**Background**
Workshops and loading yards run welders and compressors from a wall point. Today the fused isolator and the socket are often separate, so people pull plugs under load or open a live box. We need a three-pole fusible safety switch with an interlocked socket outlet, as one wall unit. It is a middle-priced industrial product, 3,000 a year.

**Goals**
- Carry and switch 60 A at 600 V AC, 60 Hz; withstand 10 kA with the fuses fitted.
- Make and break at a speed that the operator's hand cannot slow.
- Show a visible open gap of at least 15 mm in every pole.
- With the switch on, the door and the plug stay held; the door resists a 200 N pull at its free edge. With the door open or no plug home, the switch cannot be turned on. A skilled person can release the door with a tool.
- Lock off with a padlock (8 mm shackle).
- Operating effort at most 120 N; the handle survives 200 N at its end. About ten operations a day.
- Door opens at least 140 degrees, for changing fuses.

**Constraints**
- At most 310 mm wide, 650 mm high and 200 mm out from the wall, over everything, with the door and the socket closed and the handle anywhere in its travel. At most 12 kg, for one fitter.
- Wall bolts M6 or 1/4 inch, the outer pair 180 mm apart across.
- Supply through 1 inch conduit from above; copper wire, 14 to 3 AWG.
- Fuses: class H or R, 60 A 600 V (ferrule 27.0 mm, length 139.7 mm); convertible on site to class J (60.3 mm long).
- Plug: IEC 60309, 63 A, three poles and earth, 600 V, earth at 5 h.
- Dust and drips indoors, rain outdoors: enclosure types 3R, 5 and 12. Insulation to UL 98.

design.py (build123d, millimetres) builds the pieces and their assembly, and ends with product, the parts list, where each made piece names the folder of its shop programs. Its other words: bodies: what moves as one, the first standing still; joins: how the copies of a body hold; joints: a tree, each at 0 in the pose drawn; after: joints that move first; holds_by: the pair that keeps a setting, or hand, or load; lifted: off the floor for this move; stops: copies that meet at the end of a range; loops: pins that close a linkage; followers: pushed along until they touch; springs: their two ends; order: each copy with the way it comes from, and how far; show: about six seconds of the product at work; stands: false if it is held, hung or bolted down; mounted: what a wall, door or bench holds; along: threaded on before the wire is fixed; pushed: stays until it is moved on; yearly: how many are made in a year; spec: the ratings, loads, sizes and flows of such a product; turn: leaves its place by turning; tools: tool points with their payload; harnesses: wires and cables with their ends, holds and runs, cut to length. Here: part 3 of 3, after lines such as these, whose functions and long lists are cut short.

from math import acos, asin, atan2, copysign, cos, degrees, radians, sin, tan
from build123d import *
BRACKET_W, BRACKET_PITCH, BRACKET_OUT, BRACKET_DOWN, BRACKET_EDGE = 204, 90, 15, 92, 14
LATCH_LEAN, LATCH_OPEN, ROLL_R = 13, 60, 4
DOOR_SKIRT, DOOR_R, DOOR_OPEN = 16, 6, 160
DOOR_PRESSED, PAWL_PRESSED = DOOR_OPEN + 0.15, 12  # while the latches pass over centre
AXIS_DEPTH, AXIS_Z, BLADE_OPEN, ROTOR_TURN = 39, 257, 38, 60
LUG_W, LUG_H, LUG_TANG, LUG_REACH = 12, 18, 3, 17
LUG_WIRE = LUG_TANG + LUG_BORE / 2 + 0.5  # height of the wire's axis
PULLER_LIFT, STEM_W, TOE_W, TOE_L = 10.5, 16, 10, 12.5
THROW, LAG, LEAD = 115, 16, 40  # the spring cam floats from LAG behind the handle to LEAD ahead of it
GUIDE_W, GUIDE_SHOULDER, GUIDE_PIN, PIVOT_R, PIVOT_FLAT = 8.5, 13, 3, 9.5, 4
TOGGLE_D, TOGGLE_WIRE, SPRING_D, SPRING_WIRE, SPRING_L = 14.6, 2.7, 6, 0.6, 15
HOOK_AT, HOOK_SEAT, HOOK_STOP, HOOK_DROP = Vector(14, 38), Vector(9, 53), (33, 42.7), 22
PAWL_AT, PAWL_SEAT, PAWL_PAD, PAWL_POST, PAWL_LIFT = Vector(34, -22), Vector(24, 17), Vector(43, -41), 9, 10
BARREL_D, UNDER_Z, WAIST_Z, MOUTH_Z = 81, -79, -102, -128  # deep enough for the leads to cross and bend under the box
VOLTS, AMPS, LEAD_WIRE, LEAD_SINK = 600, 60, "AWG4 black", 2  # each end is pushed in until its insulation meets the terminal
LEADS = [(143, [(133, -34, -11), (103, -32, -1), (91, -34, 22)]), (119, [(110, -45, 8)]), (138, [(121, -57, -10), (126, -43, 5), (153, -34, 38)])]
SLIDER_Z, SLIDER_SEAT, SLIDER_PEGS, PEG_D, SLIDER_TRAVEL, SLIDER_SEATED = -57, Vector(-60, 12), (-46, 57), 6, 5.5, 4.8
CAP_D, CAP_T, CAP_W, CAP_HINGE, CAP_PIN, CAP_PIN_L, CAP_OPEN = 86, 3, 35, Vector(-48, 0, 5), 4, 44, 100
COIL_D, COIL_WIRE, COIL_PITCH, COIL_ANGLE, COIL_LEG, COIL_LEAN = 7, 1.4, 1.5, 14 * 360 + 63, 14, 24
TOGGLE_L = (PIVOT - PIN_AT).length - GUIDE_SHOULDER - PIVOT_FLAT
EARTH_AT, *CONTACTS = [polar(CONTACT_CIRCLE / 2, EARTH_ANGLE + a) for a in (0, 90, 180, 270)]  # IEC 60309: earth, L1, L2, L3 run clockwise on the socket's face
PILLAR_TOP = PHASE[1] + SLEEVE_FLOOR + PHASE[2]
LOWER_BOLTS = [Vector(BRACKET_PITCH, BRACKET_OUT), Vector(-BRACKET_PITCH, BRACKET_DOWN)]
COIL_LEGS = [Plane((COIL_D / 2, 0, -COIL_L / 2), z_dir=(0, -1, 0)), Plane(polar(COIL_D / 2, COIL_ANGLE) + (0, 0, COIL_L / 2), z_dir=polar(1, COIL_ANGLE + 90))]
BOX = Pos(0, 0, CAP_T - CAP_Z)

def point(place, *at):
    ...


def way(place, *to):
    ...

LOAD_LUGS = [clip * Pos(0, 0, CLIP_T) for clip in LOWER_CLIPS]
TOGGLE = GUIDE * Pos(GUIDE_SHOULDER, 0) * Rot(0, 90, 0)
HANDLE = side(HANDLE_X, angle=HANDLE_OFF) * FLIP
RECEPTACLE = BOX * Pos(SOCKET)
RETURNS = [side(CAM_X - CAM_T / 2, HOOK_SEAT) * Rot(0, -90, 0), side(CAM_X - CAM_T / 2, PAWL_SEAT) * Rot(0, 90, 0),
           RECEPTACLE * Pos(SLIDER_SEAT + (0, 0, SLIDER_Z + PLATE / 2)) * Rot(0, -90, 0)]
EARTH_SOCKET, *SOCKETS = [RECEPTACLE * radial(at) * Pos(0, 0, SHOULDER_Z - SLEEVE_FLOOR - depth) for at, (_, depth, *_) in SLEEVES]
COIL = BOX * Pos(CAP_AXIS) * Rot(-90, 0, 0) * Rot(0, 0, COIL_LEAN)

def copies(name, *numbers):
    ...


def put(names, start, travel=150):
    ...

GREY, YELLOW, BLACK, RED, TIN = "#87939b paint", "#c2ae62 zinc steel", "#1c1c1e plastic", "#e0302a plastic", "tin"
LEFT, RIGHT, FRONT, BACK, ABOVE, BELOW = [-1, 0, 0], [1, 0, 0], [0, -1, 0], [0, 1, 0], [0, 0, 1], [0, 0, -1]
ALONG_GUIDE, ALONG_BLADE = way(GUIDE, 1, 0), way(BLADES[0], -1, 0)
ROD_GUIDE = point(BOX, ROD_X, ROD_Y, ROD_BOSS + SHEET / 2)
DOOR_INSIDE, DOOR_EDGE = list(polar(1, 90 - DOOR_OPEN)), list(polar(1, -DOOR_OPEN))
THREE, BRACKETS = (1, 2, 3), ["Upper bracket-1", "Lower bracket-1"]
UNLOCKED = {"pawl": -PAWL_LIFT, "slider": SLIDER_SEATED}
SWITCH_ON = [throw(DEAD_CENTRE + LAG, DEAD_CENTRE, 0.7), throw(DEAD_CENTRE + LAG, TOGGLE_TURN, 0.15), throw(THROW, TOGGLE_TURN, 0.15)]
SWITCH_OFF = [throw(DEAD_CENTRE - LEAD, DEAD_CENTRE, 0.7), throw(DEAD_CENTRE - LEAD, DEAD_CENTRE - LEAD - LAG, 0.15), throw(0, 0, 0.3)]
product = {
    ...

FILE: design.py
    "stops": [
        *[{"joint": "handle", "at": at, "between": ["Handle-1", "Lock plate-1"]} for at in (0, THROW)],
        *[{"joint": "toggle", "at": at, "between": ["Drive pin-1", "Drive cam-1"]} for at in (-LAG, LEAD)],
        *[{"joint": "rotor", "at": at, "between": ["Rotor cam-1", "Mechanism housing-1"]} for at in (0, ROTOR_TURN)],
        {"joint": "hook", "at": -HOOK_DROP, "between": ["Door hook-1", "Mechanism cover-1"]},
        {"joint": "cap", "at": 0, "between": ["Cap gasket-1", "Receptacle housing-1"]},
        {"joint": "door", "at": DOOR_OPEN, "between": ["Door gasket-1", "Wrapper-1"]},
        *[{"joint": "slider", "at": at, "between": ["Plug slider-1", "Receptacle housing-1"]} for at in (0, SLIDER_TRAVEL)],
        *[{"joint": f"puller {i}", "at": at, "between": [f"Fuse puller-{i}", other]} for i in THREE for at, other in ((0, f"Hinge cheek-{i}"), (PULLER_LIFT, "Line base-1"))],
    ],
    "loops": [{"between": ["guide", "pivot"], "type": "slot", "at": point(TOGGLE, 0, 0, TOGGLE_L + at), "axis": LEFT, "along": ALONG_GUIDE} for at in (0, PIVOT_FLAT + PIVOT_R - 2)],
    "followers": [{"joint": "rotor", "between": ["Rotor cam-1", "Drive pin-1"], "pushed": True},
                  {"joint": "rod", "between": ["Interlock rod-1", "Crank rivet-1"], "pushed": True},
                  {"joint": "hook", "between": ["Door hook-1", "Drive cam-1"], "toward": -1}],
    "springs": [{"copy": "Toggle spring-1", "from": ["guide", point(TOGGLE)], "to": ["pivot", point(TOGGLE, 0, 0, TOGGLE_L)]},
                {"copy": "Cap spring-1", "from": ["box", point(COIL * COIL_LEGS[0].location, 0, 0, COIL_LEG)], "to": ["cap", point(COIL * COIL_LEGS[1].location, 0, 0, COIL_LEG)]},
                *[{"copy": copy, "from": [body, point(place)], "to": ["box", point(place, 0, 0, SPRING_L)]}
                  for copy, body, place in zip(["Hook spring-1", *copies("Return spring", 1, 2)], ("hook", "pawl", "slider"), RETURNS)]],
    # Stranded copper, 90 C, stripped 12 and clamped bare at both ends. The leads are bent to shape and carry themselves, clear of the collar, the strap and the rod.
    # The strap earths the socket; the supply to the line lugs and the ground lug is the installer's.
    "harnesses": [{"name": f"Lead L{i}", "after": "Insert cap-1",
                   "ends": {"socket": {"on": f"Socket contact-{i}", "by": "screw", "at": point(contact, 0, 0, PILLAR_TOP - LEAD_SINK), "out": ABOVE},
                            "lug": {"on": f"Lug-{i + 3}", "by": "screw", "at": point(lug_at, 0, LUG_REACH + LUG_W / 2 - LEAD_SINK, LUG_WIRE), "out": BELOW, "after": "@load"}},
                   "runs": [{"via": ["socket", length, *[point(BOX, *at) for at in bends], "lug"], "dressed": True}],
                   "wires": [[f"L{i}", "lug.1", "socket.1", f"{LEAD_WIRE} {VOLTS} V", AMPS]]}
                  for i, contact, lug_at, (length, bends) in zip(THREE, SOCKETS, LOAD_LUGS, LEADS)],
    "order": [
        {"put": ["Wrapper-1"]}, put("Mounting pan-1", FRONT), put("Bottom wall-1", BELOW), put("Top wall-1", ABOVE), put(BRACKETS, BACK),
        put(copies("Box leaf", 1, 2), LEFT), put([*copies("Box leaf", 3, 4), "Earth stud-1"], RIGHT),
        {"group": "strut", "steps": [{"put": ["Spring guide-1"]}, put("Toggle spring-1", ALONG_GUIDE), put("Spring pivot-1", ALONG_GUIDE), put("Guide pin-1", LEFT),
                                     put("Drive pin-1", LEFT), put("Spring cam-1", RIGHT)]},
        {"group": "mechanism", "steps": [{"put": ["Mechanism cover-1"]}, *[put(names, LEFT) for names in (
            ["Override screw-1", "Shaft-1"], "Drive cam-1", "@strut", ["Door hook-1", "Pawl-1"], ["Hook spring-1", "Return spring-1"], "Mechanism housing-1")]]},
        {"put": ["@mechanism"], "path": [[-12, 0, 0], [0, -150, 0]]},
        {"group": "lever", "steps": [{"put": ["Handle-1"]}, put("Grip-1", way(HANDLE, 1, 0)), put("Grip pin-1", RIGHT), put("Handle washer-1", LEFT), put("Lock plate-1", way(HANDLE, 0, 1))]},
        put(["Shaft seal-1", "Override seal-1"], RIGHT), put("@lever", RIGHT), put("Screw washer-1", RIGHT), put(["Handle screw-1", "Earth nut-1", *copies("Lock plate screw", 1, 2)], RIGHT),
        {"group": "rod", "steps": [{"put": ["Rotor cam-1"]}, put("Interlock rod-1", LEFT), put("Crank rivet-1", LEFT)]},
        {"put": ["@rod"], "turn": {"at": ROD_GUIDE, "axis": FRONT, "angle": 4}, "path": [[-4.5, 0, 65], [0, -150, 0]]},
        *[{"group": f"pole {i}", "steps": [{"put": [f"Hinge contact-{i}"]}, *[put(f"{name}-{i}", LEFT) for name in ("Blade", "Hinge cheek", "Wave washer", "Shoulder rivet")]]} for i in THREE],
        {"group": "rotor", "steps": [{"put": ["Rotor-1"]}, *[put(f"@pole {i}", ALONG_BLADE) for i in THREE]]},
        {"group": "line", "steps": [{"put": ["Line base-1"]}, put(copies("Terminal nut", *range(1, 7)), FRONT),
                                    *[put(copies(name, *THREE), FRONT) for name in ("Line jaw", "Jaw screw", "Lug", "Conical washer", "Lug screw", "Wire screw", "Fuse puller")],
                                    {"put": ["@rotor"], "path": [[0, -42, 0], [0, 0, 120]]}, {"put": copies("Fuse clip", *THREE), "path": [[0, -21, 0], [0, 0, -70]]},
                                    put(copies("Conical washer", 4, 5, 6), FRONT), put(copies("Clip screw", *THREE), FRONT), put(copies("Clip spring", *THREE), FRONT, 20)]},
        {"put": ["@line"], "path": [[-15, 0, 0], [0, -150, 0]]}, put(copies("Base screw", *THREE), FRONT),
        {"group": "load", "steps": [{"put": ["Load base-1"]}, put(copies("Terminal nut", 7, 8, 9), FRONT), *[put(copies(name, 4, 5, 6), FRONT) for name in ("Fuse clip", "Lug")],
                                    put(copies("Conical washer", 7, 8, 9), FRONT), *[put(copies(name, 4, 5, 6), FRONT) for name in ("Clip screw", "Clip spring")]]},
        put("Ground lug-1", FRONT), put("Tooth washer-1", FRONT), put(["Ground screw-1", *copies("Wire screw", 7, 8)], FRONT),
        # the insert is wired on the bench, where a key reaches its terminal screws
        {"group": "insert", "steps": [{"put": ["Insert-1"]}, put(["Earth contact-1", *copies("Socket contact", *THREE)], ABOVE), put("Insert cap-1", ABOVE),
                                      *[put(f"Terminal screw-{i}", list(at.normalized()), 30) for i, at in zip(THREE, CONTACTS)]]},
        {"group": "receptacle", "steps": [{"put": ["Receptacle housing-1"]}, *[put(names, ABOVE) for names in (
            "Plug slider-1", "Return spring-2", "@insert", copies("Insert screw", 1, 2), "Bonding strap-1", "Conical washer-10", "Earth screw-1", "Flange gasket-1")]]},
        {"group": "cap", "steps": [{"put": ["Receptacle cap-1"]}, put("Cap gasket-1", ABOVE)]},
        put("@receptacle", BELOW), put(copies("Flange bolt", 1, 2, 3, 4), ABOVE, 25), put("Drain screw-1", BELOW),
        # the leads pass the opening side by side and are spread to the poles' pitch; the load base slides down over their stripped ends
        {"put": ["@load"], "path": [[0, 0, 20], [0, -150, 0]]}, put(copies("Base screw", 4, 5), FRONT), put(copies("Wire screw", 4, 5, 6), FRONT),
        put("Arc shield-1", FRONT), put("Shield screw-1", FRONT),
        put("@cap", BELOW), put("Cap spring-1", LEFT), put("Cap pin-1", FRONT),
        {"group": "door", "steps": [{"put": ["Door-1"]}, put(["Door catch-1", "Door finger-1", *copies("Door leaf", 1, 2), *copies("Door stud", 1, 2)], DOOR_INSIDE),
                                    put(copies("Keeper", 1, 2), DOOR_EDGE), put(copies("Panel rivet", 1, 2), [-c for c in DOOR_INSIDE]), put("Door gasket-1", DOOR_INSIDE)]},
        put("@door", LEFT), put(copies("Latch", 1, 2), RIGHT), put(copies("Hinge pin", 1, 2, 3, 4), ABOVE, 45),
    ],
    "show": [{"move": {**UNLOCKED, "cap": CAP_OPEN}, "seconds": 0.5}, *SWITCH_ON, *SWITCH_OFF,
             {"move": {"latch 1": LATCH_OPEN, "latch 2": LATCH_OPEN}, "seconds": 0.4}, {"move": {"door": DOOR_PRESSED, "pawl": -PAWL_PRESSED}, "seconds": 1.5},
             {"move": {"latch 1": 0, "latch 2": 0}, "seconds": 0.5}, {"move": {"door": DOOR_OPEN, "pawl": -PAWL_LIFT}, "seconds": 0.1}, *SWITCH_ON],
    "stands": False,
    "mounted": BRACKETS,
    # the ratings hold once the installer has fitted three fuses and a sealed conduit hub
    "spec": {
        "volts": VOLTS, "amps": AMPS, "hz": 60, "ka": 10, "watts_lost": 30, "ip": 52, "grams": 10000,
        "mates": [["Upper bracket-1", f"holes {2 * BRACKET_PITCH}"], ["Lower bracket-1", f"holes {(LOWER_BOLTS[0] - LOWER_BOLTS[1]).length:.0f}"],
                  ["Insert-1", "CEE 63 4 socket", point(RECEPTACLE, 0, 0, MOUTH_Z), BELOW],
                  *[[name, "class H fuse clips 60 A 600 V"] for name in copies("Fuse clip", *THREE)], ["Top wall-1", "conduit hole 1 in"]],
        "swap": {"pull": FRONT, "grip": "Fuse puller-1", "release": "door", "live": False, "tools": False},
        "work": [{"drive": "handle", "by": "hand", "out": "rotor", "travel": ROTOR_TURN}],
        "loads": [{"joint": "handle", "newtons": 200}],
    },
}
for name in ("Base screw", "Clip screw", "Lug screw", "Terminal screw"):
    product["pieces"][name]["finish"] = YELLOW
for name in ("Shoulder rivet", "Crank rivet"):
    product["pieces"][name]["set"] = True
for name in ("Clip spring", "Bonding strap"):
    product["pieces"][name]["flexible"] = True
